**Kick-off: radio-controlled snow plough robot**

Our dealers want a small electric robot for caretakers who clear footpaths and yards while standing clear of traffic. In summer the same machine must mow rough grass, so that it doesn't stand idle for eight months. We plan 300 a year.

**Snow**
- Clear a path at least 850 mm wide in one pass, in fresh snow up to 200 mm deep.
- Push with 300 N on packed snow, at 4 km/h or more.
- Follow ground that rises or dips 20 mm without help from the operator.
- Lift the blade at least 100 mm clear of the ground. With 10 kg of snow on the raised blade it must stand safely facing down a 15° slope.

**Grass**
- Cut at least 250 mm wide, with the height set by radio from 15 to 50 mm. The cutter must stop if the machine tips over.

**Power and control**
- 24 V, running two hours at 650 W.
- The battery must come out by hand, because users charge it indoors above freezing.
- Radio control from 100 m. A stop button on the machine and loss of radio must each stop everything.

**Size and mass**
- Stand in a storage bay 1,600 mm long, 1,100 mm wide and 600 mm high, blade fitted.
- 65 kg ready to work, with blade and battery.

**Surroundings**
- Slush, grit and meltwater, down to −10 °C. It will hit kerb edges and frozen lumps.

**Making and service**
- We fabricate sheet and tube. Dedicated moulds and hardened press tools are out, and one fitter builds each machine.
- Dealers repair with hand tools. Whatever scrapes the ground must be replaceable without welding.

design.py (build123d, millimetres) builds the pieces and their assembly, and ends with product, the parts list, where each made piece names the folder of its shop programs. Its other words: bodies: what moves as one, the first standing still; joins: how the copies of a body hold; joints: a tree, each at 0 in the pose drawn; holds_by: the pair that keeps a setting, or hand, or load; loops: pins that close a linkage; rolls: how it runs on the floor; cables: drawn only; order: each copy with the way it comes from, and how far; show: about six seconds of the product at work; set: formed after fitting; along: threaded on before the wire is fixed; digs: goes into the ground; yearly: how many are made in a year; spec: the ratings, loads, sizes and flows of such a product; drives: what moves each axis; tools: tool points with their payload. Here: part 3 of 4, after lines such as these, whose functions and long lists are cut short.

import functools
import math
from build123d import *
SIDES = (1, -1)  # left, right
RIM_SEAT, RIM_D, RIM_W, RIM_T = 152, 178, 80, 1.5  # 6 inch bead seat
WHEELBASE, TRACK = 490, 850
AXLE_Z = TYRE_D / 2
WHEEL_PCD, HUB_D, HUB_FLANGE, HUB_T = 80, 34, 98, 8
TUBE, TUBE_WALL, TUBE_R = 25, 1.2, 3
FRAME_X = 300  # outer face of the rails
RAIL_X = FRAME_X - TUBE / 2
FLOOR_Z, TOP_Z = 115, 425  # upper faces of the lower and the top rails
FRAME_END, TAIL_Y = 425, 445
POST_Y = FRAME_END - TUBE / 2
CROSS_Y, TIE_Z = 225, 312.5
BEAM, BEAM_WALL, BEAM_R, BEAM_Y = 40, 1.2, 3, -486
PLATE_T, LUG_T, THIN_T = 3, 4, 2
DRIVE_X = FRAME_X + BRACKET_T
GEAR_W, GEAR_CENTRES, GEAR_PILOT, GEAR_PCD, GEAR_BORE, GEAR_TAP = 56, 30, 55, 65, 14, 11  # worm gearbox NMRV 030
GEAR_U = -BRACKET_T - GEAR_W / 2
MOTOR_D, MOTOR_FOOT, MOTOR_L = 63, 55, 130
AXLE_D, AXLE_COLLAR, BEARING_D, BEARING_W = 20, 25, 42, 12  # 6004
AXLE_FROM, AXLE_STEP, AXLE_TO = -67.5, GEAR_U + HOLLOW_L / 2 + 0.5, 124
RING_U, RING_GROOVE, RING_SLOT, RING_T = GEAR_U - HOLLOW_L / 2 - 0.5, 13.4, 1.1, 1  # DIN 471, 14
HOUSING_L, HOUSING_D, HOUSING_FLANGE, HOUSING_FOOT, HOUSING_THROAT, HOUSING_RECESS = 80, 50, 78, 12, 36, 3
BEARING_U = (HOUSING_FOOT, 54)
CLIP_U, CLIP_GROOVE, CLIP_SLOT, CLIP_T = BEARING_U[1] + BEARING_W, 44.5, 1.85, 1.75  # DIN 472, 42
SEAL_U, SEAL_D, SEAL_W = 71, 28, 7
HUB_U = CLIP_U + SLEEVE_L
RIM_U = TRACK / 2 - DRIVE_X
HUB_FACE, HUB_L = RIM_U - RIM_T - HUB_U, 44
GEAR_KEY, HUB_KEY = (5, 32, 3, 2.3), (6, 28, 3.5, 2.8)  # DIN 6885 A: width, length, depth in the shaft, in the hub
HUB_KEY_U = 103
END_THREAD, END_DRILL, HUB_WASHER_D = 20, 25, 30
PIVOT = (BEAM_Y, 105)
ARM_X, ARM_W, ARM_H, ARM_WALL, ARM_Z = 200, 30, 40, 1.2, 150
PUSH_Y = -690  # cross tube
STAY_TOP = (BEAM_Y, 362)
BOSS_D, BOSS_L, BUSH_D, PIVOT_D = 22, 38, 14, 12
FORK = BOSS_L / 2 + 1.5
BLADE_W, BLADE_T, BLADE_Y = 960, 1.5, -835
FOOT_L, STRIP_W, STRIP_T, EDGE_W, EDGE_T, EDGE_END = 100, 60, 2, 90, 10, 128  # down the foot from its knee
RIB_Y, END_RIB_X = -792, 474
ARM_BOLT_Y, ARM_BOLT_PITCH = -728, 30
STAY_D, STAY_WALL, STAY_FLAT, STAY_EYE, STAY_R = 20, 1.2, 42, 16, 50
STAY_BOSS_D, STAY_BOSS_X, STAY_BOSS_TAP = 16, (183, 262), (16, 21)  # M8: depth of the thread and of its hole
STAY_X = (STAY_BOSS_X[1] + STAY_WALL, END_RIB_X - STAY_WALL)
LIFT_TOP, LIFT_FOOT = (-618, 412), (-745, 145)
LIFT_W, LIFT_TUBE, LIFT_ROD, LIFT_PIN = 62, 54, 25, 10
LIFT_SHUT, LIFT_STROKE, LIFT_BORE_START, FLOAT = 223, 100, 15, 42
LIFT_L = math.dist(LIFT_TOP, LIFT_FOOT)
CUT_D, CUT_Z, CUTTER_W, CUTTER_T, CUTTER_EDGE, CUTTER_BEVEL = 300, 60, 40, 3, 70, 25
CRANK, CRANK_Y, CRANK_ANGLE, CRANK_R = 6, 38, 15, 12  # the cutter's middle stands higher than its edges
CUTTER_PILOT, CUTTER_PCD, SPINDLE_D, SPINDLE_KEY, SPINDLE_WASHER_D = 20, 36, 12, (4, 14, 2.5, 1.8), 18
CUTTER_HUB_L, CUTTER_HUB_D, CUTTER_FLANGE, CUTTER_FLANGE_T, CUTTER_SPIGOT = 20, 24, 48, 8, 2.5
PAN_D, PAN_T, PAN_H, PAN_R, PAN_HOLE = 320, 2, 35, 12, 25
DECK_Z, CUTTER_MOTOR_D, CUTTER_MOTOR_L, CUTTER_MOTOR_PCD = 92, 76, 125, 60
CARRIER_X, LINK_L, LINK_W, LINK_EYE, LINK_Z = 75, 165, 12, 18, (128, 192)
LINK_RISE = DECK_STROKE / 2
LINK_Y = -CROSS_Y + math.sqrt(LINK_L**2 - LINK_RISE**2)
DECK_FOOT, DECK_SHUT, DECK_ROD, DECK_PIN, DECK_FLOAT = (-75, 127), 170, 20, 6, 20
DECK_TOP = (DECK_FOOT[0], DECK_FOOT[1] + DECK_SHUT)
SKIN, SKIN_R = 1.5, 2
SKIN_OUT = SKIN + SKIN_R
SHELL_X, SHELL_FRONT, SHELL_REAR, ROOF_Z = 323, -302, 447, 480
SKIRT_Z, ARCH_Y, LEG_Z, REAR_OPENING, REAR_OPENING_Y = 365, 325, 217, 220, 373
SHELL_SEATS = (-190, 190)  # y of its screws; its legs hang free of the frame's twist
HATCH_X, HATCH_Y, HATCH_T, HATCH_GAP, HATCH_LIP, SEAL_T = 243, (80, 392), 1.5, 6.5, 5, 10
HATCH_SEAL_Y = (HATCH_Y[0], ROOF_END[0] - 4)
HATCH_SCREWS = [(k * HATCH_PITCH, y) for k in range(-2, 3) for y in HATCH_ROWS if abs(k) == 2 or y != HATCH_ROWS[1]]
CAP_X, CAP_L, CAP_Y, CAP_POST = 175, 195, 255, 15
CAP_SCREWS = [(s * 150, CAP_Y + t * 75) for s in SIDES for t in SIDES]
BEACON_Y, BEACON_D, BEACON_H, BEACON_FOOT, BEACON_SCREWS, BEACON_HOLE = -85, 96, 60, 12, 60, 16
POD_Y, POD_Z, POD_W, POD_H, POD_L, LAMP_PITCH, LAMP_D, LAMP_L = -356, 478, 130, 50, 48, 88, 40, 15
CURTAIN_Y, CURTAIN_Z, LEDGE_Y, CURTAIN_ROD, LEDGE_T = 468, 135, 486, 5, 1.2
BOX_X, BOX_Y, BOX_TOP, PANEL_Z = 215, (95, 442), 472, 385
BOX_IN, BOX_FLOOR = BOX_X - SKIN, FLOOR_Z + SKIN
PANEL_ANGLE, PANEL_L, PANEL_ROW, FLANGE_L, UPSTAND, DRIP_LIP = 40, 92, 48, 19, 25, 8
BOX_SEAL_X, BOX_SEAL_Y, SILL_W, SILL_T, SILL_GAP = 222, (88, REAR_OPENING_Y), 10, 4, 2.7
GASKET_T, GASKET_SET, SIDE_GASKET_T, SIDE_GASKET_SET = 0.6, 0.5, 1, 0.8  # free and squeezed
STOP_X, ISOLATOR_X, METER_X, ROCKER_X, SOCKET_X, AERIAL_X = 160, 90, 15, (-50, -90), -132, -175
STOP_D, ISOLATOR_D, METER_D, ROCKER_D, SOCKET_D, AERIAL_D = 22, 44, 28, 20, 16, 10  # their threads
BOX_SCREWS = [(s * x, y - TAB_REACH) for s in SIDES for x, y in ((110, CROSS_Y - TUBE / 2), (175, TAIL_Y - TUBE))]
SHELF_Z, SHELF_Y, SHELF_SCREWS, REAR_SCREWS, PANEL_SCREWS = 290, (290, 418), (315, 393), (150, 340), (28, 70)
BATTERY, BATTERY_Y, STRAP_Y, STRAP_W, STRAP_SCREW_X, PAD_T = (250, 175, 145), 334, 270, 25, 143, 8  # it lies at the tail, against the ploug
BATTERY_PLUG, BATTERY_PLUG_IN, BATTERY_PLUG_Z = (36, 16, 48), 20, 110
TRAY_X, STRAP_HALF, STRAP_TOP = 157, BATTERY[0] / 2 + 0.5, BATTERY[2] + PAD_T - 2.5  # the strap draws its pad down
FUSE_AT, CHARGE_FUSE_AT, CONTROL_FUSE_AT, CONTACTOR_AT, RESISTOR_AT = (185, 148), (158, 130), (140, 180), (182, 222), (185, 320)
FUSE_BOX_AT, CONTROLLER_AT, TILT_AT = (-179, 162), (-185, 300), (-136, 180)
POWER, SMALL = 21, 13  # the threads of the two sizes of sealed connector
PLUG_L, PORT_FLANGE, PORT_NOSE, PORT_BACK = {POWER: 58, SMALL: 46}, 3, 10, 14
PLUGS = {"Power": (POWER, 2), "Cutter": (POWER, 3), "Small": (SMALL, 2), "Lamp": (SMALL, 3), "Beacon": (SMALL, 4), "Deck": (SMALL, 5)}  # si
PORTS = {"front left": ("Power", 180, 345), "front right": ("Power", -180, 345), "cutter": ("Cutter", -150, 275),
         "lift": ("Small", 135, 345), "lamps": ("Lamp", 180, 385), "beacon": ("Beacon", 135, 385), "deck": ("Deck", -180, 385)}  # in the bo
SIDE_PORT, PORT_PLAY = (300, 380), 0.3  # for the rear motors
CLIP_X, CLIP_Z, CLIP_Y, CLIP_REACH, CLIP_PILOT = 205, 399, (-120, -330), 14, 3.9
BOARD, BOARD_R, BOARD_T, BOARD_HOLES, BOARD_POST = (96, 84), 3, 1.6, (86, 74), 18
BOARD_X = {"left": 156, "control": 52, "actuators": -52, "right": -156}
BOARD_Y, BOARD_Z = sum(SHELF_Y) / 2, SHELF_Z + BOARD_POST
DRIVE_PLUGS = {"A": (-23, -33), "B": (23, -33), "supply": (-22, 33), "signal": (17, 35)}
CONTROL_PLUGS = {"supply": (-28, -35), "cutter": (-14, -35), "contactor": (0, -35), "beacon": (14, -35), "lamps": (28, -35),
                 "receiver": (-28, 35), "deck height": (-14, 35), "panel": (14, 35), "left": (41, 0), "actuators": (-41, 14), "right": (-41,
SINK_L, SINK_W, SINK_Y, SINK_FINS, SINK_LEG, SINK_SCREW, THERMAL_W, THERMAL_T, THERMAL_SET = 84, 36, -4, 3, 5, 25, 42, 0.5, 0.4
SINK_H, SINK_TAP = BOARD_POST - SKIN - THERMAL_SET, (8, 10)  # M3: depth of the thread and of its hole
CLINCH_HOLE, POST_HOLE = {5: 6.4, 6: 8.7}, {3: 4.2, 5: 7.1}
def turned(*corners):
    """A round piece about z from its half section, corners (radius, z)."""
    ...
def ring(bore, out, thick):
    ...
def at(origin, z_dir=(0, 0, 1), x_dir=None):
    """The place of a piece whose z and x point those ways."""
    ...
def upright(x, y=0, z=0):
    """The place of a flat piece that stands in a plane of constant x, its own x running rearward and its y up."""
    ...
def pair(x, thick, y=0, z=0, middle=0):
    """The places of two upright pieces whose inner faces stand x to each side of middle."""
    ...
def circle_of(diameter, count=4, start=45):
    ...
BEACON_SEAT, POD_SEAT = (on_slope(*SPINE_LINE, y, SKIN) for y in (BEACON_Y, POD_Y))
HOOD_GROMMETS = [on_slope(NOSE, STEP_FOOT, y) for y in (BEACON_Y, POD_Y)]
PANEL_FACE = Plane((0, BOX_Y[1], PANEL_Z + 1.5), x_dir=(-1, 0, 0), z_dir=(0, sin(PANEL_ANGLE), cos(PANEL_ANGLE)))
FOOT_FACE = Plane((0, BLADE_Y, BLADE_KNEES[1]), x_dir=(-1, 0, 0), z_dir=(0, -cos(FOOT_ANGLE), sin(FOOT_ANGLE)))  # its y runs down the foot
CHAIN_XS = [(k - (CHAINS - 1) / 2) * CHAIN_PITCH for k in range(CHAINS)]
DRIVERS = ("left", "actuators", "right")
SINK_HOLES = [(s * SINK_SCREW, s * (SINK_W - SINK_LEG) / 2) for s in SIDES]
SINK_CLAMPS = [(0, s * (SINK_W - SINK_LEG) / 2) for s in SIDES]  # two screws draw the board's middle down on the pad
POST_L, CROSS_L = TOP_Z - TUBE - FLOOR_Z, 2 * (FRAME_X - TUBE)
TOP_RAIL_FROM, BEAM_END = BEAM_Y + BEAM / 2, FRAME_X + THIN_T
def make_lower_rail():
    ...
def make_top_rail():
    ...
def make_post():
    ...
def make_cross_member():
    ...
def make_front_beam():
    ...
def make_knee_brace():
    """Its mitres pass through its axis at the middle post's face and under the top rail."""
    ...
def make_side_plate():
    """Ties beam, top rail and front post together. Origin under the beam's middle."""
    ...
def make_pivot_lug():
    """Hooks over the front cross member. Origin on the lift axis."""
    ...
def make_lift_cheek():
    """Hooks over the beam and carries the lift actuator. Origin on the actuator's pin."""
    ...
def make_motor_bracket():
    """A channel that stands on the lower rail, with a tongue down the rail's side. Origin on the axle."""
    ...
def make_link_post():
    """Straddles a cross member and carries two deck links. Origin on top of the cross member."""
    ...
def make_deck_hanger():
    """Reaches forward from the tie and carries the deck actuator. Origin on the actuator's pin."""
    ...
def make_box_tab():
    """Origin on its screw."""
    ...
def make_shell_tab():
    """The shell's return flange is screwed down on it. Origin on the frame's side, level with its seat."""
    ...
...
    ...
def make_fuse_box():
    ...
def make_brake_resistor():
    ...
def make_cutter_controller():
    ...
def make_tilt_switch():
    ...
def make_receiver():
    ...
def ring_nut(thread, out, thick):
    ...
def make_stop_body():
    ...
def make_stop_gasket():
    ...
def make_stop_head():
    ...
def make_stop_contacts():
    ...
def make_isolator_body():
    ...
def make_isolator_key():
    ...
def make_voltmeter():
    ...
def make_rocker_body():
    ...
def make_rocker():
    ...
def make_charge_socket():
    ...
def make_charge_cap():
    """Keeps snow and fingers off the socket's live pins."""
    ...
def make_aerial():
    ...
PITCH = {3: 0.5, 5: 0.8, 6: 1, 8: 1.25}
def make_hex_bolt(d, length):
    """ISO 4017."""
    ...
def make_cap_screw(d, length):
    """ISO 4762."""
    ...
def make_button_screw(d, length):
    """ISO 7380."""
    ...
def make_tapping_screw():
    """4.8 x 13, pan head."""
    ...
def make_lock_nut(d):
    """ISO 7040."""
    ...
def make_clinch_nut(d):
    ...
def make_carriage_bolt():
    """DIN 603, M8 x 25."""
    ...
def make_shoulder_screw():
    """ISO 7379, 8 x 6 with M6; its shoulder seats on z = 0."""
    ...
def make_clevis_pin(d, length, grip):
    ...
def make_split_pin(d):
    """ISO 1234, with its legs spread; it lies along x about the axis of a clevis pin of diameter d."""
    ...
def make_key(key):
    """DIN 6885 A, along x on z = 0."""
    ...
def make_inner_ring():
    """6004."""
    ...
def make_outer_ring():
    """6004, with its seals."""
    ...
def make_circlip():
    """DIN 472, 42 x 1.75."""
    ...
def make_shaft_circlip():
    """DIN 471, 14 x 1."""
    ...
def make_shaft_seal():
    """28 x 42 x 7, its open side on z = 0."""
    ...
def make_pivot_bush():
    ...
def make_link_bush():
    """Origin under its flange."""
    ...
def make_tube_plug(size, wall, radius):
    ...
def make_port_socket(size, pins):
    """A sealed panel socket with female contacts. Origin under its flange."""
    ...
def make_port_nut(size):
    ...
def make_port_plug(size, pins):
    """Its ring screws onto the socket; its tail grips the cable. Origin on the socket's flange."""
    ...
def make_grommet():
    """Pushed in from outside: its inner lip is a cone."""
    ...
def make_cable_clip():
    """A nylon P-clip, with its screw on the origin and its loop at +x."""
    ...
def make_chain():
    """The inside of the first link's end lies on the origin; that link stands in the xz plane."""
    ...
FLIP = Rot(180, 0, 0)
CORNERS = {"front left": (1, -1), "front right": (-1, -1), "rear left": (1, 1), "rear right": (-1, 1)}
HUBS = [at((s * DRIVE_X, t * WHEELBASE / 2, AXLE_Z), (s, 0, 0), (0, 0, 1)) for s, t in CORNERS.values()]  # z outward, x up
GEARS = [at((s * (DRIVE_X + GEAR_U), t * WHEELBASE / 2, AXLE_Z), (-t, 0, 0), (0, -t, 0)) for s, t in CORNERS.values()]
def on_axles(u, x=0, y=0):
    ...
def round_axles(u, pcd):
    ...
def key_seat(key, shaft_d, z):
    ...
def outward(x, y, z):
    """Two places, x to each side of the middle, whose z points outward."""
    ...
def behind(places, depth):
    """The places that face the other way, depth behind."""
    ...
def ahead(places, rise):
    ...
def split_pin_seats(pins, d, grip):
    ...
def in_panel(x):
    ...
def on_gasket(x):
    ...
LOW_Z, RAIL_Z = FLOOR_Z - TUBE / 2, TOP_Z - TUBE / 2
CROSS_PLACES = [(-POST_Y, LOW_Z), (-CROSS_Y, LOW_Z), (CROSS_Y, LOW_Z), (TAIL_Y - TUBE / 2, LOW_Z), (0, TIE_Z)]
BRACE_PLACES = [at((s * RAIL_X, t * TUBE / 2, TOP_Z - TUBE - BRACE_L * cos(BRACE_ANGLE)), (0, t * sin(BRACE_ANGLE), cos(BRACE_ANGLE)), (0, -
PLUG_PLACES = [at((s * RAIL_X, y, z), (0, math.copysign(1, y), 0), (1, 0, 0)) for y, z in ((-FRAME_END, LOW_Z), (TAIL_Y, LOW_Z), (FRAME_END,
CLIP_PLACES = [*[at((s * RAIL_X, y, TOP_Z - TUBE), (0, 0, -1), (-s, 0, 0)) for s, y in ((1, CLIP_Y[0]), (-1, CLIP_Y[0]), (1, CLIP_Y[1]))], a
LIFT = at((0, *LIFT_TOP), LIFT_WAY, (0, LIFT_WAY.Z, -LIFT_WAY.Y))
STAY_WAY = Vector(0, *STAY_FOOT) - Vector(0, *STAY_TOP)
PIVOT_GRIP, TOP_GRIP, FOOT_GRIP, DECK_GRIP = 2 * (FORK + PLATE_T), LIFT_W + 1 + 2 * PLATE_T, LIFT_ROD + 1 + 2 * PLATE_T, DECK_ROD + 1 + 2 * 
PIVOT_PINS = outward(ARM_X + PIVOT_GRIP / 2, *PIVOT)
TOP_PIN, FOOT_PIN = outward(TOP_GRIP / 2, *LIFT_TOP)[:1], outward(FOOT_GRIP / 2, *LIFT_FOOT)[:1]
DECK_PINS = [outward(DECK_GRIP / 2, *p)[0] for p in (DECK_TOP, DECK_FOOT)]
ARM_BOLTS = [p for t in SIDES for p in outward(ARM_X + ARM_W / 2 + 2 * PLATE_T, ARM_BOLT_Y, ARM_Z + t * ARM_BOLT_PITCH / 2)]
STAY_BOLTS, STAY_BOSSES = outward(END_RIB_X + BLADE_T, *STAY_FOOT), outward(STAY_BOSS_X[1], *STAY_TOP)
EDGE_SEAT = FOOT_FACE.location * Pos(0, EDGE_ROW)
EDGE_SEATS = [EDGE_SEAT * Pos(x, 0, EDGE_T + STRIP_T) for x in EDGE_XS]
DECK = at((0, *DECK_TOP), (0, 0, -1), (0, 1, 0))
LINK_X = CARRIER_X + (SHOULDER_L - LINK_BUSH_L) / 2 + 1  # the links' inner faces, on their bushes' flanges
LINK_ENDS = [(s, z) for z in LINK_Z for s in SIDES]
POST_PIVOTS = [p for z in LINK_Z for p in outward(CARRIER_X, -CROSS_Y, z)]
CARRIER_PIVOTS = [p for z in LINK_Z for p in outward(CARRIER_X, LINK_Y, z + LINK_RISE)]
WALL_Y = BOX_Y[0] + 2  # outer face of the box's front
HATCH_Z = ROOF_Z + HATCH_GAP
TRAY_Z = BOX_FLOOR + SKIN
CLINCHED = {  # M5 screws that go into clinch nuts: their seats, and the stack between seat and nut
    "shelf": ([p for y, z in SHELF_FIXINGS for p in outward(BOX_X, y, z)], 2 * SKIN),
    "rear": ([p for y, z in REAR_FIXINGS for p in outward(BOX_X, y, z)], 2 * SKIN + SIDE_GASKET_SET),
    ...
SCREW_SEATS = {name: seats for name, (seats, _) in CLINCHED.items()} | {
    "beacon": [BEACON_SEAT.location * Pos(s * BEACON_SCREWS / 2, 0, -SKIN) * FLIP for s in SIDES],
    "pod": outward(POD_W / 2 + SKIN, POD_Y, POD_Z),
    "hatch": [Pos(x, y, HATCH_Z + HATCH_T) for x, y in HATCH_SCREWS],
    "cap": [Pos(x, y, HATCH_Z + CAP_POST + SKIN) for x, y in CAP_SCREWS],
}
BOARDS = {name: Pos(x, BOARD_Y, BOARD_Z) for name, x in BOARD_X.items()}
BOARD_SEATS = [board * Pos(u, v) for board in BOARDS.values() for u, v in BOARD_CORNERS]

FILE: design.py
SINKS = [Pos(BOARD_X[name], BOARD_Y + SINK_Y, SHELF_Z + SKIN) for name in DRIVERS]
PORT_SEATS = {name: (kind, at((x, WALL_Y, z), (0, -1, 0), (1, 0, 0))) for name, (kind, x, z) in PORTS.items()} | {
    name: ("Power", at((s * BOX_X, *SIDE_PORT), (s, 0, 0), (0, s, 0))) for name, s in zip(("rear left", "rear right"), SIDES)}
POWER_PORTS, SMALL_PORTS = ([place for kind, place in PORT_SEATS.values() if PLUGS[kind][0] == size] for size in (POWER, SMALL))
BATTERY_SEAT = Pos(0, BATTERY_Y, TRAY_Z)
EAVE_SEAL_Z = PANEL_Z + 2.7 - SILL_W / 2
RECEIVER_AT = (20, BOX_Y[1] - SKIN, 345)
ROD_Z, ROD_L = CURTAIN_Z + CURTAIN_ROD / 2, 2 * FRAME_X + 16


def socket_seats(kind):
    return ahead([place for owner, place in PORT_SEATS.values() if owner == kind], GASKET_SET)


def plug_seats(kind):
    return ahead(socket_seats(kind), PORT_FLANGE)


if __name__ == "__main__":
    lower_rail, top_rail, post, cross_member, side_plate, pivot_lug, lift_cheek = make_lower_rail(), make_top_rail(), make_post(), make_cross_member(), make_side_plate(), make_pivot_lug(), make_lift_cheek()
    knee_brace, motor_bracket, link_post, deck_hanger, box_tab, shell_tab = make_knee_brace(), make_motor_bracket(), make_link_post(), make_deck_hanger(), make_box_tab(), make_shell_tab()
    rail_plug, beam_plug, cable_clip, clip_screw, chain = make_tube_plug(TUBE, TUBE_WALL, TUBE_R), make_tube_plug(BEAM, BEAM_WALL, BEAM_R), make_cable_clip(), make_tapping_screw(), make_chain()
    gear_case, wheel_motor, gear_output, axle_housing, axle, seal_sleeve, hub = make_gear_case(), make_wheel_motor(), make_gear_output(), make_axle_housing(), make_axle(), make_seal_sleeve(), make_hub()
    inner_ring, outer_ring, circlip, shaft_circlip, shaft_seal = make_inner_ring(), make_outer_ring(), make_circlip(), make_shaft_circlip(), make_shaft_seal()
    gear_key, hub_key, hub_washer, rim, tyre = make_key(GEAR_KEY), make_key(HUB_KEY), make_hub_washer(), make_rim(), make_tyre()
    hanger, push_arm, pivot_boss, pivot_bush, arm_plate, lift_ear = make_hanger(), make_push_arm(), make_pivot_boss(), make_pivot_bush(), make_arm_plate(), make_lift_ear()
    end_rib, arm_rib, stay, stay_boss, edge_bolt = make_end_rib(), make_arm_rib(), make_stay(), make_stay_boss(), make_carriage_bolt()
    pivot_pin, pivot_washer, lift_washer = make_clevis_pin(PIVOT_D, 60, PIVOT_GRIP), ring(13, 24, 2.5), ring(10.5, 20, 2)
    deck_ear, deck_link, link_screw, link_bush = make_deck_ear(), make_deck_link(), make_shoulder_screw(), make_link_bush()
    deck_pin, deck_washer = make_clevis_pin(DECK_PIN, 35, DECK_GRIP), ring(6.4, 12, 1.6)
    clinch_nut, box_nut, board_post, hatch_post, cap_post = make_clinch_nut(5), make_clinch_nut(6), ring(3, POST_HOLE[3], BOARD_POST), ring(5, POST_HOLE[5], SKIN + HATCH_GAP), ring(5, POST_HOLE[5], CAP_POST)
    drive_board, heat_sink, thermal_pad, side_gasket, grommet = make_drive_board(), make_heat_sink(), make_thermal_pad(), make_side_gasket(), make_grommet()
    power_gasket, small_gasket = (ring(size, size + 7, GASKET_T) for size in (POWER, SMALL))
    rocker_body, rocker, rocker_gasket, rocker_nut = make_rocker_body(), make_rocker(), ring(ROCKER_D, 25, GASKET_T), ring_nut(ROCKER_D, 26, 4)
    sill_seal, blade_fuse, lamp_lens = make_sill_seal(), make_blade_fuse(), make_lamp_lens()

    assembly = Compound(children=[
        *[at((s * RAIL_X, 0, LOW_Z), (0, 1, 0), (1, 0, 0)) * lower_rail for s in SIDES],  # Lower rail
        *[at((s * RAIL_X, 0, RAIL_Z), (0, 1, 0), (1, 0, 0)) * top_rail for s in SIDES],  # Top rail
        *[at((s * RAIL_X, y, FLOOR_Z + POST_L / 2), (0, 0, 1), (0, s, 0)) * post for y in (-POST_Y, 0, POST_Y) for s in SIDES],  # Post
        *[at((0, y, z), (1, 0, 0), (0, -1, 0)) * cross_member for y, z in CROSS_PLACES],  # Cross member
        upright(0, BEAM_Y, TOP_Z - BEAM / 2) * make_front_beam(),  # Front beam-1
        *[p * knee_brace for p in BRACE_PLACES],  # Knee brace
        *[p * side_plate for p in pair(FRAME_X, THIN_T, BEAM_Y, TOP_Z - BEAM)],  # Side plate
        *[p * pivot_lug for s in SIDES for p in pair(FORK, PLATE_T, *PIVOT, s * ARM_X)],  # Pivot lug
        *[p * lift_cheek for p in pair(TOP_GRIP / 2 - PLATE_T, PLATE_T, *LIFT_TOP)],  # Lift cheek
        *[at((s * FRAME_X, t * WHEELBASE / 2, AXLE_Z), (s, 0, 0), (0, s, 0)) * motor_bracket for s, t in CORNERS.values()],  # Motor bracket
        *[p * link_post for p in pair(CARRIER_X - PLATE_T, PLATE_T, -CROSS_Y, FLOOR_Z)],  # Link post
        *[p * deck_hanger for p in pair(DECK_GRIP / 2 - PLATE_T, PLATE_T, *DECK_TOP)],  # Deck hanger
        *[Pos(x, y, FLOOR_Z - PLATE_T) * box_tab for x, y in BOX_SCREWS],  # Box tab
        *[at((s * FRAME_X, y, SKIRT_Z), (0, 0, 1), (s, 0, 0)) * shell_tab for y in SHELL_SEATS for s in SIDES],  # Shell tab
        Pos(0, TAIL_Y, CURTAIN_Z) * make_curtain_ledge(),  # Curtain ledge-1
        *[p * rail_plug for p in PLUG_PLACES],  # Rail plug
        *[p * beam_plug for p in outward(BEAM_END, BEAM_Y, TOP_Z - BEAM / 2)],  # Beam plug
        *[p * cable_clip for p in CLIP_PLACES],  # Cable clip
        *[p * clip_screw for p in ahead(CLIP_PLACES, 2.4)],  # Clip screw
        *[Pos(x, CURTAIN_Y, ROD_Z + CURTAIN_ROD / 2) * Rot(0, 0, 90) * chain for x in CHAIN_XS],  # Chain
        upright(ROD_L / 2, CURTAIN_Y, ROD_Z) * turned((0, -ROD_L), (CURTAIN_ROD / 2, -ROD_L), (CURTAIN_ROD / 2, 0), (0, 0)),  # Curtain rod-1
        *[p * make_lock_nut(5) for p in outward(FRAME_X, CURTAIN_Y, ROD_Z)],  # Rod nut

        *[p * gear_case for p in GEARS],  # Gear case
        *[p * at((GEAR_CENTRES, MOTOR_FOOT, 0), (0, 1, 0)) * wheel_motor for p in GEARS],  # Wheel motor
        *[p * gear_output for p in on_axles(GEAR_U)],  # Gear output
        *[p * axle_housing for p in HUBS],  # Axle housing
        *[p * make_cap_screw(6, 25) for p in round_axles(HOUSING_FOOT, GEAR_PCD)],  # Housing screw
        *[p * axle for p in HUBS],  # Axle
        *[p * inner_ring for u in BEARING_U for p in on_axles(u)],  # Bearing inner ring
        *[p * outer_ring for u in BEARING_U for p in on_axles(u)],  # Bearing outer ring
        *[p * circlip for p in on_axles(CLIP_U)],  # Circlip
        *[p * shaft_circlip for p in on_axles(RING_U - RING_SLOT)],  # Axle circlip
        *[p * seal_sleeve for p in on_axles(CLIP_U)],  # Seal sleeve
        *[p * shaft_seal for p in on_axles(SEAL_U)],  # Shaft seal
        *[p * key_seat(GEAR_KEY, GEAR_BORE, GEAR_U) * gear_key for p in HUBS],  # Gear key
        *[p * key_seat(HUB_KEY, AXLE_D, HUB_KEY_U) * hub_key for p in HUBS],  # Hub key
        *[p * hub for p in on_axles(HUB_U)],  # Hub
        *[p * hub_washer for p in on_axles(HUB_U + HUB_L)],  # Hub washer
        *[p * make_hex_bolt(8, 20) for p in on_axles(HUB_U + HUB_L + LUG_T)],  # Hub bolt
        *[p * rim for p in on_axles(RIM_U)],  # Rim
        *[p * tyre for p in on_axles(RIM_U)],  # Tyre
        *[p * make_hex_bolt(8, 25) for p in behind(round_axles(RIM_U - RIM_T, WHEEL_PCD), HUB_T)],  # Wheel bolt
        *[p * make_lock_nut(8) for p in round_axles(RIM_U + RIM_T, WHEEL_PCD)],  # Wheel nut

        *[at((s * ARM_X, *PIVOT), (0, 0, 1), (0, -1, 0)) * hanger for s in SIDES],  # Hanger
        *[at((s * ARM_X, PIVOT[0] - ARM_H / 2, ARM_Z), (0, -1, 0), (0, 0, 1)) * push_arm for s in SIDES],  # Push arm
        upright(0, PUSH_Y, ARM_Z) * make_push_bar(),  # Push bar-1
        *[p * pivot_boss for p in outward(ARM_X, *PIVOT)],  # Pivot boss
        *[p * stay_boss for p in STAY_BOSSES],  # Stay boss
        *[p * pivot_bush for s in SIDES for p in (Pos(s * ARM_X, 0, 0) * q for q in outward(BOSS_L / 2, *PIVOT))],  # Pivot bush
        *[p * arm_plate for p in pair(PUSH_BAR_L / 2, PLATE_T, ARM_BOLT_Y, ARM_Z)],  # Arm plate
        *[p * lift_ear for p in pair(FOOT_GRIP / 2 - PLATE_T, PLATE_T, *LIFT_FOOT)],  # Lift ear
        *[p * pivot_pin for p in PIVOT_PINS],  # Pivot pin
        *[p * pivot_washer for p in behind(PIVOT_PINS, PIVOT_GRIP)],  # Pivot washer
        *[p * make_split_pin(PIVOT_D) for p in split_pin_seats(PIVOT_PINS, PIVOT_D, PIVOT_GRIP)],  # Pivot split pin
        Pos(0, 0, 0) * make_blade_plate(),  # Blade plate-1
        *[p * end_rib for p in pair(END_RIB_X, BLADE_T)],  # End rib
        *[p * arm_rib for p in pair(PUSH_BAR_L / 2 + PLATE_T, PLATE_T)],  # Arm rib
        upright(0, BLADE_Y + BLADE_T + TUBE / 2, ARM_Z + 1) * make_back_bar(),  # Back bar-1
        EDGE_SEAT * make_rubber_edge(),  # Rubber edge-1
        EDGE_SEAT * Pos(0, 0, EDGE_T) * make_clamp_strip(),  # Clamp strip-1
        *[p * edge_bolt for p in EDGE_SEATS],  # Edge bolt
        *[p * make_lock_nut(8) for p in behind(EDGE_SEATS, STRIP_T + EDGE_T + BLADE_T)],  # Edge nut
        *[p * make_hex_bolt(8, 20) for p in ARM_BOLTS],  # Arm bolt
        *[p * make_lock_nut(8) for p in behind(ARM_BOLTS, 2 * PLATE_T)],  # Arm nut
        *[at((s * STAY_X[0], *STAY_TOP), STAY_WAY.cross(Vector(s, 0, 0)), STAY_WAY) * stay for s in SIDES],  # Stay
        *[p * make_hex_bolt(8, 16) for p in STAY_BOLTS + ahead(STAY_BOSSES, 2 * STAY_WALL)],  # Stay bolt
        *[p * make_lock_nut(8) for p in behind(STAY_BOLTS, BLADE_T + 2 * STAY_WALL)],  # Stay nut
        LIFT * make_lift_housing(),  # Lift actuator housing-1
        LIFT * Pos(-55, 0, 38) * make_lift_motor(),  # Lift actuator motor-1

        LIFT * Pos(0, 0, LIFT_L) * make_lift_rod(),  # Lift actuator rod-1
        TOP_PIN[0] * make_clevis_pin(LIFT_PIN, 80, TOP_GRIP),  # Upper lift pin-1
        FOOT_PIN[0] * make_clevis_pin(LIFT_PIN, 40, FOOT_GRIP),  # Lower lift pin-1
        *[p * lift_washer for p in behind(TOP_PIN, TOP_GRIP) + behind(FOOT_PIN, FOOT_GRIP)],  # Lift washer
        *[p * make_split_pin(LIFT_PIN) for p in split_pin_seats(TOP_PIN, LIFT_PIN, TOP_GRIP) + split_pin_seats(FOOT_PIN, LIFT_PIN, FOOT_GRIP)],  # Lift split pin

        Pos(0, 0, DECK_Z) * make_deck_carrier(),  # Deck carrier-1
        *[p * deck_ear for p in pair(DECK_GRIP / 2 - PLATE_T, PLATE_T, *DECK_FOOT)],  # Deck ear
        Pos(0, 0, DECK_Z - PAN_T) * FLIP * make_deck_pan(),  # Deck pan-1
        Pos(0, 0, MOTOR_Z) * make_cutter_motor(),  # Cutter motor-1
        Pos(0, 0, MOTOR_Z) * make_cutter_spindle(),  # Cutter spindle-1
        *[Pos(x, y, DECK_Z - PAN_T) * FLIP * make_cap_screw(5, 12) for x, y in circle_of(CUTTER_MOTOR_PCD)],  # Motor screw
        key_seat(SPINDLE_KEY, SPINDLE_D, SPINDLE_KEY_Z) * make_key(SPINDLE_KEY),  # Spindle key-1
        Pos(0, 0, CUTTER_HUB_Z) * make_cutter_hub(),  # Cutter hub-1
        Pos(0, 0, CUTTER_HUB_Z - CUTTER_SPIGOT) * FLIP * make_spindle_washer(),  # Spindle washer-1
        Pos(0, 0, CUTTER_HUB_Z - CUTTER_SPIGOT - PLATE_T) * FLIP * make_hex_bolt(5, 16),  # Spindle bolt-1
        Pos(0, 0, CUT_Z) * make_cutter(),  # Cutter-1
        *[Pos(x, y, CUT_Z + CRANK) * FLIP * make_hex_bolt(6, 12) for x, y in circle_of(CUTTER_PCD, 2, 90)],  # Cutter bolt
        *[at((s * (LINK_X + LUG_T / 2) - LUG_T / 2, -CROSS_Y, z), (1, 0, 0), (0, LINK_Y + CROSS_Y, LINK_RISE)) * deck_link for s, z in LINK_ENDS],  # Deck link
        *[p * link_screw for p in POST_PIVOTS + CARRIER_PIVOTS],  # Link screw
        *[p * link_bush for p in behind(POST_PIVOTS + CARRIER_PIVOTS, CARRIER_X - LINK_X)],  # Link bush
        *[p * make_lock_nut(6) for p in behind(POST_PIVOTS, PLATE_T) + behind(CARRIER_PIVOTS, THIN_T)],  # Link nut
        DECK * make_deck_housing(),  # Deck actuator housing-1
        DECK * Pos(-38, 0, 44) * make_deck_motor(),  # Deck actuator motor-1
        DECK * Pos(0, 0, DECK_SHUT) * make_deck_rod(),  # Deck actuator rod-1
        *[p * deck_pin for p in DECK_PINS],  # Deck pin
        *[p * deck_washer for p in behind(DECK_PINS, DECK_GRIP)],  # Deck washer
        *[p * make_split_pin(DECK_PIN) for p in split_pin_seats(DECK_PINS, DECK_PIN, DECK_GRIP)],  # Deck split pin

        Pos(0, 0, 0) * make_power_box(),  # Power box-1
        at((0, WALL_Y + SKIN, 0), (0, -1, 0), (1, 0, 0)) * make_box_front(),  # Box front-1
        at((0, BOX_Y[1] - SKIN, 0), (0, 1, 0), (-1, 0, 0)) * make_rear_panel(),  # Rear panel-1
        PANEL_FACE.offset(-SKIN).location * make_control_panel(),  # Control panel-1
        *[p * side_gasket for p in pair(BOX_IN - SIDE_GASKET_T, SIDE_GASKET_T)],  # Side gasket
        Pos(0, BOX_Y[1] - SKIN_OUT - SILL_W / 2, BOX_FLOOR) * sill_seal,  # Sill seal-1
        at((0, BOX_Y[1] - SKIN, EAVE_SEAL_Z), (0, -1, 0), (1, 0, 0)) * sill_seal,  # Sill seal-2
        Pos(0, BOARD_Y, SHELF_Z) * make_shelf(),  # Shelf-1
        *[Pos(x, y, BOX_FLOOR) * box_nut for x, y in BOX_SCREWS],  # Box nut
        *[Pos(x, y, FLOOR_Z - PLATE_T) * FLIP * make_button_screw(6, 10) for x, y in BOX_SCREWS],  # Box screw
        *[p * clinch_nut for seats, stack in CLINCHED.values() for p in behind(seats, stack)],  # Clinch nut
        *[p * make_button_screw(5, 8) for seats in SCREW_SEATS.values() for p in seats],  # Panel screw
        Pos(0, BATTERY_Y, BOX_FLOOR) * make_battery_tray(),  # Battery tray-1
        BATTERY_SEAT * make_battery(),  # Battery-1
        BATTERY_SEAT * BATTERY_SOCKET.location * make_battery_plug(),  # Battery plug-1
        Pos(0, STRAP_Y, TRAY_Z + STRAP_TOP - PAD_T) * make_battery_pad(),  # Battery pad-1
        Pos(0, STRAP_Y, TRAY_Z) * make_battery_strap(),  # Battery strap-1
        Pos(*FUSE_AT, BOX_FLOOR) * make_main_fuse(),  # Main fuse-1
        Pos(*CHARGE_FUSE_AT, BOX_FLOOR) * blade_fuse,  # Charge fuse-1
        Pos(*CONTROL_FUSE_AT, BOX_FLOOR) * blade_fuse,  # Control fuse-1
        Pos(*CONTACTOR_AT, BOX_FLOOR) * make_contactor(),  # Contactor-1
        Pos(*RESISTOR_AT, BOX_FLOOR) * make_brake_resistor(),  # Brake resistor-1
        Pos(*FUSE_BOX_AT, BOX_FLOOR) * make_fuse_box(),  # Fuse box-1
        Pos(*CONTROLLER_AT, BOX_FLOOR) * make_cutter_controller(),  # Cutter controller-1
        Pos(*TILT_AT, BOX_FLOOR) * make_tilt_switch(),  # Tilt switch-1
        at(RECEIVER_AT, (0, -1, 0), (1, 0, 0)) * make_receiver(),  # Receiver-1
        *[p * board_post for p in ahead(BOARD_SEATS, -BOARD_POST)],  # Board post
        *[p * heat_sink for p in SINKS],  # Heat sink
        *[p * Pos(u, v, -SKIN) * FLIP * make_button_screw(3, 8) for p in SINKS for u, v in SINK_HOLES],  # Sink screw
        *[p * thermal_pad for p in ahead(SINKS, SINK_H)],  # Thermal pad
        *[BOARDS[name] * drive_board for name in DRIVERS],  # Drive board
        BOARDS["control"] * make_control_board(),  # Control board-1
        *[p * make_button_screw(3, 8) for p in ahead(BOARD_SEATS + [BOARDS[name] * Pos(x, SINK_Y + y) for name in DRIVERS for x, y in SINK_CLAMPS], BOARD_T)],  # Board screw
        *[p * power_gasket for p in POWER_PORTS],  # Power socket gasket
        *[p * make_port_socket(*PLUGS["Power"]) for p in socket_seats("Power")],  # Power socket
        *[p * make_port_socket(*PLUGS["Cutter"]) for p in socket_seats("Cutter")],  # Cutter socket
        *[p * make_port_nut(POWER) for p in behind(POWER_PORTS, SKIN)],  # Power socket nut
        *[p * make_port_plug(*PLUGS["Power"]) for p in plug_seats("Power")],  # Power plug
        *[p * make_port_plug(*PLUGS["Cutter"]) for p in plug_seats("Cutter")],  # Cutter plug
        *[p * small_gasket for p in SMALL_PORTS],  # Small socket gasket
        *[p * make_port_socket(*PLUGS["Small"]) for p in socket_seats("Small")],  # Small socket
        *[p * make_port_socket(*PLUGS["Lamp"]) for p in socket_seats("Lamp")],  # Lamp socket
        *[p * make_port_socket(*PLUGS["Beacon"]) for p in socket_seats("Beacon")],  # Beacon socket
        *[p * make_port_socket(*PLUGS["Deck"]) for p in socket_seats("Deck")],  # Deck socket
        *[p * make_port_nut(SMALL) for p in behind(SMALL_PORTS, SKIN)],  # Small socket nut
        *[p * make_port_plug(*PLUGS["Small"]) for p in plug_seats("Small")],  # Small plug
        *[p * make_port_plug(*PLUGS["Lamp"]) for p in plug_seats("Lamp")],  # Lamp plug
        *[p * make_port_plug(*PLUGS["Beacon"]) for p in plug_seats("Beacon")],  # Beacon plug
        *[p * make_port_plug(*PLUGS["Deck"]) for p in plug_seats("Deck")],  # Deck plug
        on_gasket(STOP_X) * make_stop_body(),  # Stop button body-1
        in_panel(STOP_X) * make_stop_gasket(),  # Stop button gasket-1
        on_gasket(STOP_X) * make_stop_head(),  # Stop button head-1
        on_gasket(STOP_X) * ring_nut(STOP_D, 29, 6),  # Stop button nut-1
        on_gasket(STOP_X) * Rot(0, 0, 90) * make_stop_contacts(),  # Stop button contacts-1
        on_gasket(ISOLATOR_X) * make_isolator_body(),  # Isolator body-1
        in_panel(ISOLATOR_X) * ring(ISOLATOR_D, 54, GASKET_T),  # Isolator gasket-1
        on_gasket(ISOLATOR_X) * make_isolator_key(),  # Isolator key-1
        on_gasket(ISOLATOR_X) * ring_nut(ISOLATOR_D, 55, 7),  # Isolator nut-1
        on_gasket(METER_X) * make_voltmeter(),  # Voltmeter-1
        in_panel(METER_X) * ring(METER_D, 37, GASKET_T),  # Voltmeter gasket-1
        on_gasket(METER_X) * ring_nut(METER_D, 37, 6),  # Voltmeter nut-1
        *[on_gasket(x) * rocker_body for x in ROCKER_X],  # Rocker switch body
        *[in_panel(x) * rocker_gasket for x in ROCKER_X],  # Rocker switch gasket
        *[on_gasket(x) * rocker_nut for x in ROCKER_X],  # Rocker switch nut
        *[on_gasket(x) * rocker for x in ROCKER_X],  # Rocker
        on_gasket(SOCKET_X) * make_charge_socket(),  # Charge socket-1
        on_gasket(SOCKET_X) * make_charge_cap(),  # Charge cap-1
        in_panel(SOCKET_X) * ring(SOCKET_D, 20, GASKET_T),  # Charge socket gasket-1
        on_gasket(SOCKET_X) * ring_nut(SOCKET_D, 21, 3),  # Charge socket nut-1
        on_gasket(AERIAL_X) * make_aerial(),  # Aerial-1
        in_panel(AERIAL_X) * ring(AERIAL_D, 32, GASKET_T),  # Aerial gasket-1
        on_gasket(AERIAL_X) * ring_nut(AERIAL_D, 16, 4),  # Aerial nut-1

        Pos(0, 0, 0) * make_hood(),  # Hood-1
        Pos(0, 0, 0) * make_left_side(),  # Left side-1
        Pos(0, 0, 0) * make_right_side(),  # Right side-1
        Pos(0, 0, 0) * make_spine(),  # Spine-1
        *[seat.location * grommet for seat in (*HOOD_GROMMETS, POD_SEAT)],  # Grommet
        POD_SEAT.location * make_pod_bracket(),  # Pod bracket-1
        Pos(0, POD_Y, POD_Z) * make_lamp_pod(),  # Lamp pod-1
        *[at((s * LAMP_PITCH / 2, POD_Y - POD_L / 2, POD_Z), (0, -1, 0)) * lamp_lens for s in SIDES],  # Lamp lens
        BEACON_SEAT.location * make_beacon_base(),  # Beacon base-1
        BEACON_SEAT.location * make_beacon_lens(),  # Beacon lens-1
        *[Pos(x, y, ROOF_Z - SKIN) * hatch_post for x, y in HATCH_SCREWS],  # Hatch post
        Pos(0, sum(HATCH_SEAL_Y) / 2, ROOF_Z) * make_hatch_seal(),  # Hatch seal-1
        Pos(0, sum(BOX_SEAL_Y) / 2, ROOF_Z - SKIN - SEAL_T) * make_box_seal(),  # Box seal-1
        Pos(0, sum(HATCH_Y) / 2, HATCH_Z) * make_hatch(),  # Hatch-1
        *[Pos(x, y, HATCH_Z) * cap_post for x, y in CAP_SCREWS],  # Cap post
        Pos(0, CAP_Y, HATCH_Z + HATCH_T) * make_vent_curb(),  # Vent curb-1
        Pos(0, CAP_Y, HATCH_Z + CAP_POST) * make_vent_cap(),  # Vent cap-1
    ])


# ---------------------------------------------------------------- the product

STEEL, ALU, C45 = "mild steel S235", "aluminium 5052-H32", "steel C45"
DARK, WHITE, GREY, BLACK, ZINC = "#2f363b paint", "#e9ebed paint", "#70747c paint", "#17191c paint", "zinc steel"
LEFT, RIGHT, FRONT, REAR, ABOVE, BELOW = (1, 0, 0), (-1, 0, 0), (0, -1, 0), (0, 1, 0), (0, 0, 1), (0, 0, -1)


def made(material, finish, *names, **more):
    return {name: {"folder": name.lower().replace(" ", "_"), "material": material, "finish": finish, **more} for name in names}


def bought(sold_as, *names, **more):
    return {name: {"bought": sold_as, **more} for name in names}


def unit(sold_as, parts):
    """parts: name: (material, finish, grams, its threads)."""
    return {name: {"bought": sold_as, "material": material, "finish": finish, "grams": grams, **({"threads": threads} if threads else {})} for name, (material, finish, grams, *threads) in parts.items()}


def thread(d, start, end, male=False, pitch=None):
    """start, end: points, or heights on the piece's axis."""
    start, end = (p if isinstance(p, tuple) else (0, 0, p) for p in (start, end))
    return {"male": male, "d": d, "pitch": pitch or PITCH[d], "from": start, "to": end}


def panel_unit(sold_as, name, finish, grams, d, pitch, nut):
    """A part for a round hole, with its nut; a gasket lies under its flange."""
    short, grip = name.removesuffix(" body"), SKIN + GASKET_SET
    return {**unit(sold_as, {name: ("PA6", finish, grams, thread(d, -12, -0.5, True, pitch)), f"{short} nut": ("PA6", "black plastic", 4, thread(d, -grip - nut, -grip, False, pitch))}),
            **unit(f"flat rubber panel gasket, bore {d}, {GASKET_T} thick, nbr", {f"{short} gasket": ("rubber", "black rubber", 0.3)})}


def connector(kind, amps):
    """A sealed socket, and the plug that screws onto it."""
    size, pins = PLUGS[kind]
    sold_as, nose, grams = f"sealed circular connector SP{size}, {pins} pins, {amps} A, IP68", size + 3, {POWER: 14, SMALL: 6}[size]
    return {**unit(f"{sold_as}, panel socket", {f"{kind} socket": ("PA6", "black plastic", grams, thread(size, -PORT_BACK, 0, True, 1), thread(nose, PORT_FLANGE, PORT_FLANGE + PORT_NOSE, True, 1.5))}),
            **unit(f"{sold_as}, cable plug with cord grip", {f"{kind} plug": ("PA6", "black plastic", 2 * grams, thread(nose, 0, PORT_NOSE, False, 1.5))})}


def socket_fittings(name, size):
    """The nut and the gasket of all sockets of one size."""
    return {**unit(f"plastic panel nut M{size} x 1", {f"{name} socket nut": ("PA6", "black plastic", 2, thread(size, 0, 5, False, 1))}),
            **unit(f"flat rubber panel gasket, bore {size}, {GASKET_T} thick, nbr", {f"{name} socket gasket": ("rubber", "black rubber", 0.2)})}


def port_steps(name, start, sockets, way):
    """name, start: the first of the sockets' gaskets and nuts."""
    gaskets, nuts = (first(f"{name} socket {part}", len(sockets), start) for part in ("gasket", "nut"))
    return [put(gaskets, way, 18), put(sockets, way, 18), put(nuts, tuple(-v for v in way), 18)]


def some(name, *numbers):
    return [f"{name}-{k}" for k in numbers]


def first(name, count, start=1, step=1):
    return some(name, *range(start, start + count * step, step))


def of_seats(name, *groups):
    """The panel screws or clinch nuts of those groups of seats."""
    owners = [group for group, seats in SCREW_SEATS.items() for _ in seats]
    return [f"{name}-{k + 1}" for k, owner in enumerate(owners) if owner in groups]


def joined(how, ones, others):
    """Pairs off two lists of copies; a list of one serves all of the other."""
    count = max(len(ones), len(others))
    return [[ones[k % len(ones)], others[k % len(others)], how] for k in range(count)]


def put(copies, way=None, travel=30):
    return {"put": [copies] if isinstance(copies, str) else copies, **({"from": tuple(way), "travel": travel} if way else {})}


def from_sides(copies, travel=30, inside=False):
    """Two steps for copies that alternate left and right."""
    return [put(copies[k::2], (RIGHT, LEFT)[k == inside], travel) for k in (0, 1)]


def group(name, *steps):
    return {"group": name, "steps": list(steps)}


def pinned(pin, washer, split_pin, way, travel):
    return [put(pin, way, travel), put(washer, tuple(-v for v in way), 15), put(split_pin, ABOVE, 30)]


def wheel_parts(k):
    names = ("Gear output", "Axle", "Axle circlip", "Seal sleeve", "Gear key", "Hub key", "Hub", "Hub washer", "Hub bolt", "Rim", "Tyre")
    return [f"{name}-{k}" for name in names] + some("Bearing inner ring", k, k + 4) + first("Wheel bolt", 4, 4 * k - 3) + first("Wheel nut", 4, 4 * k - 3)


def drive_steps(k, out, inward):
    bearing = lambda n: [f"Bearing inner ring-{n}", f"Bearing outer ring-{n}"]
    return [group(f"axle {k}", put(f"Axle-{k}"), put(bearing(k), inward, 90), put(bearing(k + 4), out, 80)),
            group(f"axle unit {k}", put(f"Axle housing-{k}"), put(f"@axle {k}", out, 150), put(f"Circlip-{k}", out, 70), put(f"Shaft seal-{k}", out, 60), put(f"Seal sleeve-{k}", out, 65),
                  put([f"Gear key-{k}", f"Hub key-{k}"], ABOVE, 10)),
            put(f"@axle unit {k}", out, 70), put([f"Gear case-{k}", f"Wheel motor-{k}", f"Gear output-{k}"], inward, 75), put(first("Housing screw", 4, 4 * k - 3), out, 30),
            put(f"Axle circlip-{k}", inward, 10)]


def wheel_steps(k, out, inward):
    return [group(f"wheel {k}", put(f"Hub-{k}"), put([f"Rim-{k}", f"Tyre-{k}"], out, 100), put(first("Wheel bolt", 4, 4 * k - 3), inward, 25), put(first("Wheel nut", 4, 4 * k - 3), out, 15)),
            put(f"@wheel {k}", out, 70), put(f"Hub washer-{k}", out, 20), put(f"Hub bolt-{k}", out, 25)]


def cable(d, finish, *corners):
    """A cable along corners, bent at 3.5 diameters; a corner is (x, y, z), or (x, y, z, body) if it isn't on the frame."""
    points, bodies = [Vector(*tuple(c)[:3]) for c in corners], [c[3] if len(tuple(c)) > 3 else "frame" for c in corners]
    ways = [(b - a).normalized() for a, b in zip(points, points[1:])]
    through = [(bodies[0], points[0], ways[0])]
    for body, point, before, after in zip(bodies[1:], points[1:], ways, ways[1:]):
        reach = 3.5 * d * math.tan(math.radians(before.get_angle(after)) / 2)
        through += [(body, point - before * reach, before), (body, point + after * reach, after)] if reach > 0.5 else [(body, point, after)]
    through.append((bodies[-1], points[-1], ways[-1]))
    return {"d": d, "finish": finish, "through": [[body, [round(v, 1) for v in point], [round(v, 3) for v in way]] for body, point, way in through]}


def plug(board, name, rise, aside=0):
    """From a board's socket straight up by rise."""
    u, v = (CONTROL_PLUGS if board == "control" else DRIVE_PLUGS)[name]
    return [(BOARD_X[board] + u + aside, BOARD_Y + v, BOARD_Z + BOARD_T + z) for z in (0, rise)]


def terminal(x, depth, straight):
    """Up to the back of a part in the control panel."""
    return [tuple(PANEL_FACE.from_local_coords((-x, PANEL_ROW, GASKET_SET - z))) for z in (depth + straight, depth)]


def stud(place, y, top, rise, x=0):
    """From a terminal of a part on the box's floor straight up by rise."""
    return [(place[0] + x, place[1] + y, BOX_FLOOR + top + z) for z in (0, rise)]


def pole(side, straight):
    """From the battery's plug straight ahead; plus lies on the left."""
    return [tuple((BATTERY_SEAT * BATTERY_SOCKET.location * Pos(side * BATTERY_PLUG[0] / 4, 0, BATTERY_PLUG[2] + z)).position) for z in (0, straight)]


def board_supply(name, x, rise, aside):
    """One wire from the fuse box, round behind the battery and up behind the shelf, to a drive board."""
    start, end = stud(FUSE_BOX_AT, 5, FUSE_BOX_BODY[2], rise + aside, x + aside), plug(name, "supply", 44, aside)
    back = BACK_Y - math.copysign(2, aside)
    return [*start, (start[1][0], back, start[1][2]), (end[1][0], back, SHELF_Z - 30), (end[1][0], back, end[1][2]), *end[::-1]]


def port(name, inside, outside):
    """The last stretch of the lead up to a socket inside the box, and the first of the lead that leaves its plug."""
    kind, place = PORT_SEATS[name]
    back, tail = GASKET_SET - PORT_BACK, GASKET_SET + PORT_FLANGE + PLUG_L[PLUGS[kind][0]]
    points = [tuple((place * Pos(0, 0, z)).position) for z in (back - inside, back, tail, tail + outside)]
    return points[:2], points[2:]


def lead(d, name, start, end, inside=40, outside=35):
    """A unit's two cables: from start to its socket, and from its plug to end."""
    to_socket, from_plug = port(name, inside, outside)
    return [cable(d, SHEATH, *start, *to_socket), cable(d, SHEATH, *from_plug, *end)]


def to_motor(s, t, rise):
    return [(s * (DRIVE_X + GEAR_U), t * (WHEELBASE / 2 - GEAR_CENTRES), AXLE_Z + MOTOR_FOOT + MOTOR_L + z) for z in (rise, 0)]


RED, SHEATH = "red plastic", "black rubber"
CLIPPED_X, CLIPPED_Z, BEAM_CLIPPED = RAIL_X - CLIP_REACH, TOP_Z - TUBE - 5.4, (BEAM_Y - BEAM / 2 - 5.4, CLIP_Z - CLIP_REACH)
LIFT_INLET = tuple((LIFT * Pos(-60, 0, 24)).position)[1:]
BACK_Y, LANE_Y = BOX_Y[1] - 11, SHELF_Y[0] - 4.5  # cables rise behind the shelf, and cross the box ahead of it, out of the battery's way
PANEL_OUT, FOOT_OUT, SPINE_OUT = PANEL_FACE.z_dir, FOOT_FACE.z_dir, BEACON_SEAT.z_dir
LINKS = ("lower left link", "lower right link", "upper left link", "upper right link")
PANEL_UNITS = (("Stop button", 1), ("Isolator", 1), ("Voltmeter", 1), ("Rocker switch", 2), ("Charge socket", 1), ("Aerial", 1))
SMALL_KINDS = [kind for kind, (size, _) in PLUGS.items() if size == SMALL]
WAYS = [(k + 1, (s, 0, 0), (-s, 0, 0)) for k, (s, _) in enumerate(CORNERS.values())]
LIFT_RANGE = [round(LIFT_SHUT + v - LIFT_L, 1) for v in (0, LIFT_STROKE)]

product = {
    "name": "Remote-controlled snow plough robot",
    "yearly": 300,
    "pieces": {
        **made(STEEL, DARK, "Lower rail", "Top rail", "Post", "Cross member", "Front beam", "Knee brace", "Side plate", "Pivot lug", "Lift cheek", "Link post", "Deck hanger", "Box tab", "Shell tab",
               "Curtain ledge", "Deck ear"),
        **made("structural steel S355", DARK, "Deck carrier", "Motor bracket"),
        **made("structural steel S355", WHITE, "Blade plate"),
        **made(STEEL, WHITE, "End rib", "Arm rib", "Back bar", "Clamp strip"),
        **made(STEEL, GREY, "Hanger", "Push arm", "Push bar", "Pivot boss", "Arm plate", "Lift ear", "Stay"),
        **made(STEEL, GREY, "Stay boss", threads=[thread(8, 0, -STAY_BOSS_TAP[0])]),
        **made(STEEL, ZINC, "Deck link", "Battery strap", "Hub washer", "Spindle washer"),
        **made(C45, ZINC, "Axle", threads=[thread(8, AXLE_TO, AXLE_TO - END_THREAD)]),
        **made(C45, ZINC, "Cutter hub", threads=[thread(6, (x, y, 0), (x, y, CUTTER_FLANGE_T)) for x, y in circle_of(CUTTER_PCD, 2, 90)]),
        **made("stainless steel 303", "stainless steel", "Seal sleeve"),
        **made("wear steel 450 HB", BLACK, "Cutter"),
        **made("aluminium 6061-T6", "aluminium", "Axle housing", "Hub"),
        **made("aluminium 6063-T6", "aluminium", "Heat sink", threads=[thread(3, (x, y, 0), (x, y, SINK_TAP[0])) for x, y in SINK_HOLES]
               + [thread(3, (x, y, SINK_H), (x, y, SINK_H - SINK_TAP[0])) for x, y in SINK_CLAMPS]),
        **made(ALU, WHITE, "Hood", "Left side", "Right side"),
        **made(ALU, "#b4b9be paint", "Hatch"),
        **made(ALU, DARK, "Spine", "Vent cap", "Power box", "Box front", "Deck pan"),
        **made(ALU, BLACK, "Control panel", "Pod bracket"),
        **made(ALU, GREY, "Rear panel"),
        **made(ALU, "aluminium", "Shelf", "Battery tray"),
        **made("rubber NR", "black rubber", "Rubber edge", "Side gasket"),
        **made("foam", "black foam", "Hatch seal", "Box seal", "Sill seal", "Vent curb", "Battery pad"),
        **made("silicone", "grey rubber", "Thermal pad"),
        **made("FR4", "green", "Drive board", "Control board"),

        **unit("pneumatic wheel 13 x 5.00-6, lug tread, inner tube, four-hole steel rim", {"Tyre": ("rubber NR", "black rubber", 1650), "Rim": ("steel", "#d9482a paint", 780)}),
        **unit("worm gear motor 24 V, 160 W, size 030 gearbox 40:1, 75 rpm, 13 N m, hollow shaft 14, IP65", {
            "Gear case": ("aluminium", "aluminium", 950, *[thread(6, (x, y, s * GEAR_W / 2), (x, y, s * (GEAR_W / 2 - GEAR_TAP))) for x, y in circle_of(GEAR_PCD) for s in SIDES]),
            "Wheel motor": ("steel", BLACK, 1400), "Gear output": ("steel", "bright steel", 165)}),
        **unit("electric linear actuator 24 V, 1500 N, 12 mm/s, stroke 100, end switches, IP65", {
            "Lift actuator housing": ("aluminium", "aluminium", 850), "Lift actuator motor": ("steel", BLACK, 380), "Lift actuator rod": ("stainless steel", "chrome", 330)}),
        **unit("electric linear actuator 24 V, 1000 N, 6 mm/s, stroke 50, end switches, position potentiometer, IP65", {
            "Deck actuator housing": ("aluminium", "aluminium", 400), "Deck actuator motor": ("steel", BLACK, 270), "Deck actuator rod": ("stainless steel", "chrome", 200)}),
        **unit("permanent-magnet dc motor 24 V, 320 W, 3000 rpm, 1 N m, keyed shaft 12, IP65", {
            "Cutter motor": ("steel", BLACK, 1900, *[thread(5, (x, y, 0), (x, y, 10)) for x, y in circle_of(CUTTER_MOTOR_PCD)]),
            "Cutter spindle": ("steel", "bright steel", 95, thread(5, CUTTER_HUB_Z - MOTOR_Z, CUTTER_HUB_Z - MOTOR_Z + 15))}),
        **unit("twin LED work lamp 24 V, 20 W, IP67", {
            "Lamp pod": ("aluminium", BLACK, 300, *[thread(5, (s * POD_W / 2, 0, 0), (s * (POD_W / 2 - 12), 0, 0)) for s in SIDES]), "Lamp lens": ("PC", "clear", 8)}),
        **unit("amber LED flashing beacon 24 V, 3 W, IP65", {
            "Beacon base": ("PC", "black plastic", 90, *[thread(5, (s * BEACON_SCREWS / 2, 0, 0), (s * BEACON_SCREWS / 2, 0, 10.5)) for s in SIDES]), "Beacon lens": ("PC", "#e07d10 plastic", 60)}),
        **unit("LiFePO4 battery pack 25.6 V, 52 Ah, 100 A, with protection board, thermistor and keyed plug", {"Battery": ("ABS", "black plastic", 10000), "Battery plug": ("PC", "grey plastic", 55)}),
        **unit("MIDI fuse 80 A in its holder, 58 V", {"Main fuse": ("PA6", "black plastic", 45)}),
        **unit("blade fuse 7.5 A in its holder, 32 V", {"Charge fuse": ("PA6", "black plastic", 14)}),
        **unit("blade fuse 3 A in its holder, 32 V", {"Control fuse": ("PA6", "black plastic", 14)}),
        **unit("sealed dc changeover contactor 100 A, coil 24 V 4 W", {"Contactor": ("PA6", "black plastic", 250)}),
        **unit("wirewound resistor 0.47 ohm, 50 W, in an aluminium case", {"Brake resistor": ("aluminium", "aluminium", 45)}),
        **unit("blade fuse box with minus bus, 100 A, fuses 40, 40, 10 and 30 A", {"Fuse box": ("PA6", "grey plastic", 150)}),
        **unit("potted dc motor controller 24 V, current limit 30 A, soft start, stall cut-out, braked stop, enable input", {"Cutter controller": ("aluminium", BLACK, 230)}),
        **unit("sealed tilt switch, opens at 35 degrees, 24 V 0.5 A", {"Tilt switch": ("PA6", "black plastic", 20)}),
        **unit("radio receiver 2.4 GHz, 5 V, serial output with fail-safe", {"Receiver": ("ABS", "black plastic", 15)}),
        **panel_unit(stop := "emergency stop button 22 mm, 40 mm head, twist release, 1 NC", "Stop button body", "black plastic", 14, STOP_D, 1.5, 6),
        **unit(stop, {"Stop button head": ("PA6", "red plastic", 14), "Stop button contacts": ("PA6", "grey plastic", 17)}),
        **panel_unit(isolator := "battery isolator switch 100 A, 48 V, with key, flush mounted", "Isolator body", "#c4c7cb plastic", 120, ISOLATOR_D, 1.5, 7),
        **unit(isolator, {"Isolator key": ("PA6", "#c4c7cb plastic", 15)}),
        **panel_unit("round panel voltmeter 6 to 33 V", "Voltmeter", "black plastic", 22, METER_D, 1.5, 6),
        **panel_unit("charge socket GX16, 3 pins, 7 A", "Charge socket", "nickel", 12, SOCKET_D, 1, 3),
        **unit("rubber dust cap for a GX16 socket", {"Charge cap": ("rubber", "black rubber", 1.3)}),
        **panel_unit("puck aerial 2.4 GHz with stud", "Aerial", "black plastic", 20, AERIAL_D, 1, 4),
        **panel_unit(sealed := "sealed round rocker switch M20, on-off, 10 A 24 V, IP67", "Rocker switch body", "black plastic", 6, ROCKER_D, 1, 4),
        **unit(sealed, {"Rocker": ("PC", "#7d1f26 plastic", 1.6)}),
        **unit("link chain DIN5685-C 3 x 26, 4 links, 55 kg, zinc-plated", {"Chain": ("mild steel", "blackened steel", 15)}),
        **unit("rotary shaft seal 28 x 42 x 7, type AS, nbr", {"Shaft seal": ("rubber", "black rubber", 12)}),
        **unit("bore circlip DIN 472 42 x 1.75, groove 44.5 x 1.85", {"Circlip": ("spring steel", "blackened spring steel", 5.4)}),
        **unit("shaft circlip DIN 471 14 x 1, groove 13.4 x 1.1", {"Axle circlip": ("spring steel", "blackened spring steel", 0.65)}),
        **{name: {"bought": f"parallel key DIN6885 A {k[0]} x {k[0]} x {k[1]}, steel C45", "material": C45, "finish": "bright steel"} for name, k in (("Gear key", GEAR_KEY), ("Hub key", HUB_KEY), ("Spindle key", SPINDLE_KEY))},
        **unit("flanged plain bush 12 x 14 x 12, flange 20, plastic", {"Pivot bush": ("filled pa6 with solid lubricant", "dark grey plastic", 1)}),
        **{name: {"bought": f"clevis pin ISO2341 B {size}, zinc-plated", "material": "free-cutting steel", "finish": ZINC}
           for name, size in (("Pivot pin", "12 x 60"), ("Upper lift pin", "10 x 80"), ("Lower lift pin", "10 x 40"), ("Deck pin", "6 x 35"))},
        **{name: {"bought": f"cotter pin DIN 94, {size}, zinc plated", "material": "mild steel", "finish": ZINC, "set": True}  # its legs are bent apart once it is in
           for name, size in (("Pivot split pin", "3.2 x 20"), ("Lift split pin", "3.2 x 18"), ("Deck split pin", "1.6 x 10"))},
        **unit("carriage bolt M8 x 25, DIN 603, class 4.6, zinc plated", {"Edge bolt": ("steel", ZINC, 15, thread(8, -25, -6, True))}),
        **unit("flanged plain bush 8 x 10 x 5.5, flange 15, plastic", {"Link bush": ("filled pa6 with solid lubricant", "dark grey plastic", 0.4)}),
        **unit("shoulder screw 8 x 6, M6, ISO 7379, stainless", {"Link screw": ("stainless steel", "stainless steel", 10, thread(6, -11, -1.5, True))}),
        **unit("tube end plug for tube 25 x 25 x 1-2.5", {"Rail plug": ("polyethylene", "black plastic", 3.5)}),
        **unit("tube end plug for tube 40 x 40 x 1-2.5", {"Beam plug": ("polyethylene", "black plastic", 9)}),

        **connector("Power", 30), **connector("Cutter", 30), **connector("Small", 13), **connector("Lamp", 13), **connector("Beacon", 5), **connector("Deck", 5),
        **socket_fittings("Power", POWER), **socket_fittings("Small", SMALL),
        **unit("nylon P-clip 8 mm", {"Cable clip": ("PA6", "black plastic", 1)}),
        **bought("easy-fit rubber grommet 8 x 5, for a 1.5 mm panel", "Grommet", material="rubber", finish="black rubber", grams=0.4),
        **bought("BEARING 6004", "Bearing inner ring", "Bearing outer ring"),
        **bought("ISO4762 M6x25", "Housing screw"), **bought("ISO4762 M5x12", "Motor screw"),
        **bought("ISO4017 M8x25", "Wheel bolt"), **bought("ISO4017 M8x20", "Hub bolt", "Arm bolt"), **bought("ISO4017 M8x16", "Stay bolt"),
        **bought("ISO4017 M6x12", "Cutter bolt"), **bought("ISO4017 M5x16", "Spindle bolt"),
        **bought("ISO7380 M6x10", "Box screw"), **bought("ISO7380 M5x8", "Panel screw"), **bought("ISO7380 M3x8", "Board screw", "Sink screw"), **bought("TAPPING 4.8x13", "Clip screw"),
        **bought("ISO7040 M8", "Wheel nut", "Edge nut", "Arm nut", "Stay nut"), **bought("ISO7040 M6", "Link nut"), **bought("ISO7040 M5", "Rod nut"),
        **bought("ISO7089 M12", "Pivot washer"), **bought("ISO7089 M10", "Lift washer"), **bought("ISO7089 M6", "Deck washer"),
        **bought("CLINCH M5", "Clinch nut"), **bought("CLINCH M6", "Box nut"),
        **bought(f"STANDOFF M3x{BOARD_POST}", "Board post"), **bought("STANDOFF M5x8", "Hatch post"), **bought(f"STANDOFF M5x{CAP_POST}", "Cap post"),
        **bought(f"ROD M5x{ROD_L}", "Curtain rod"),
    },
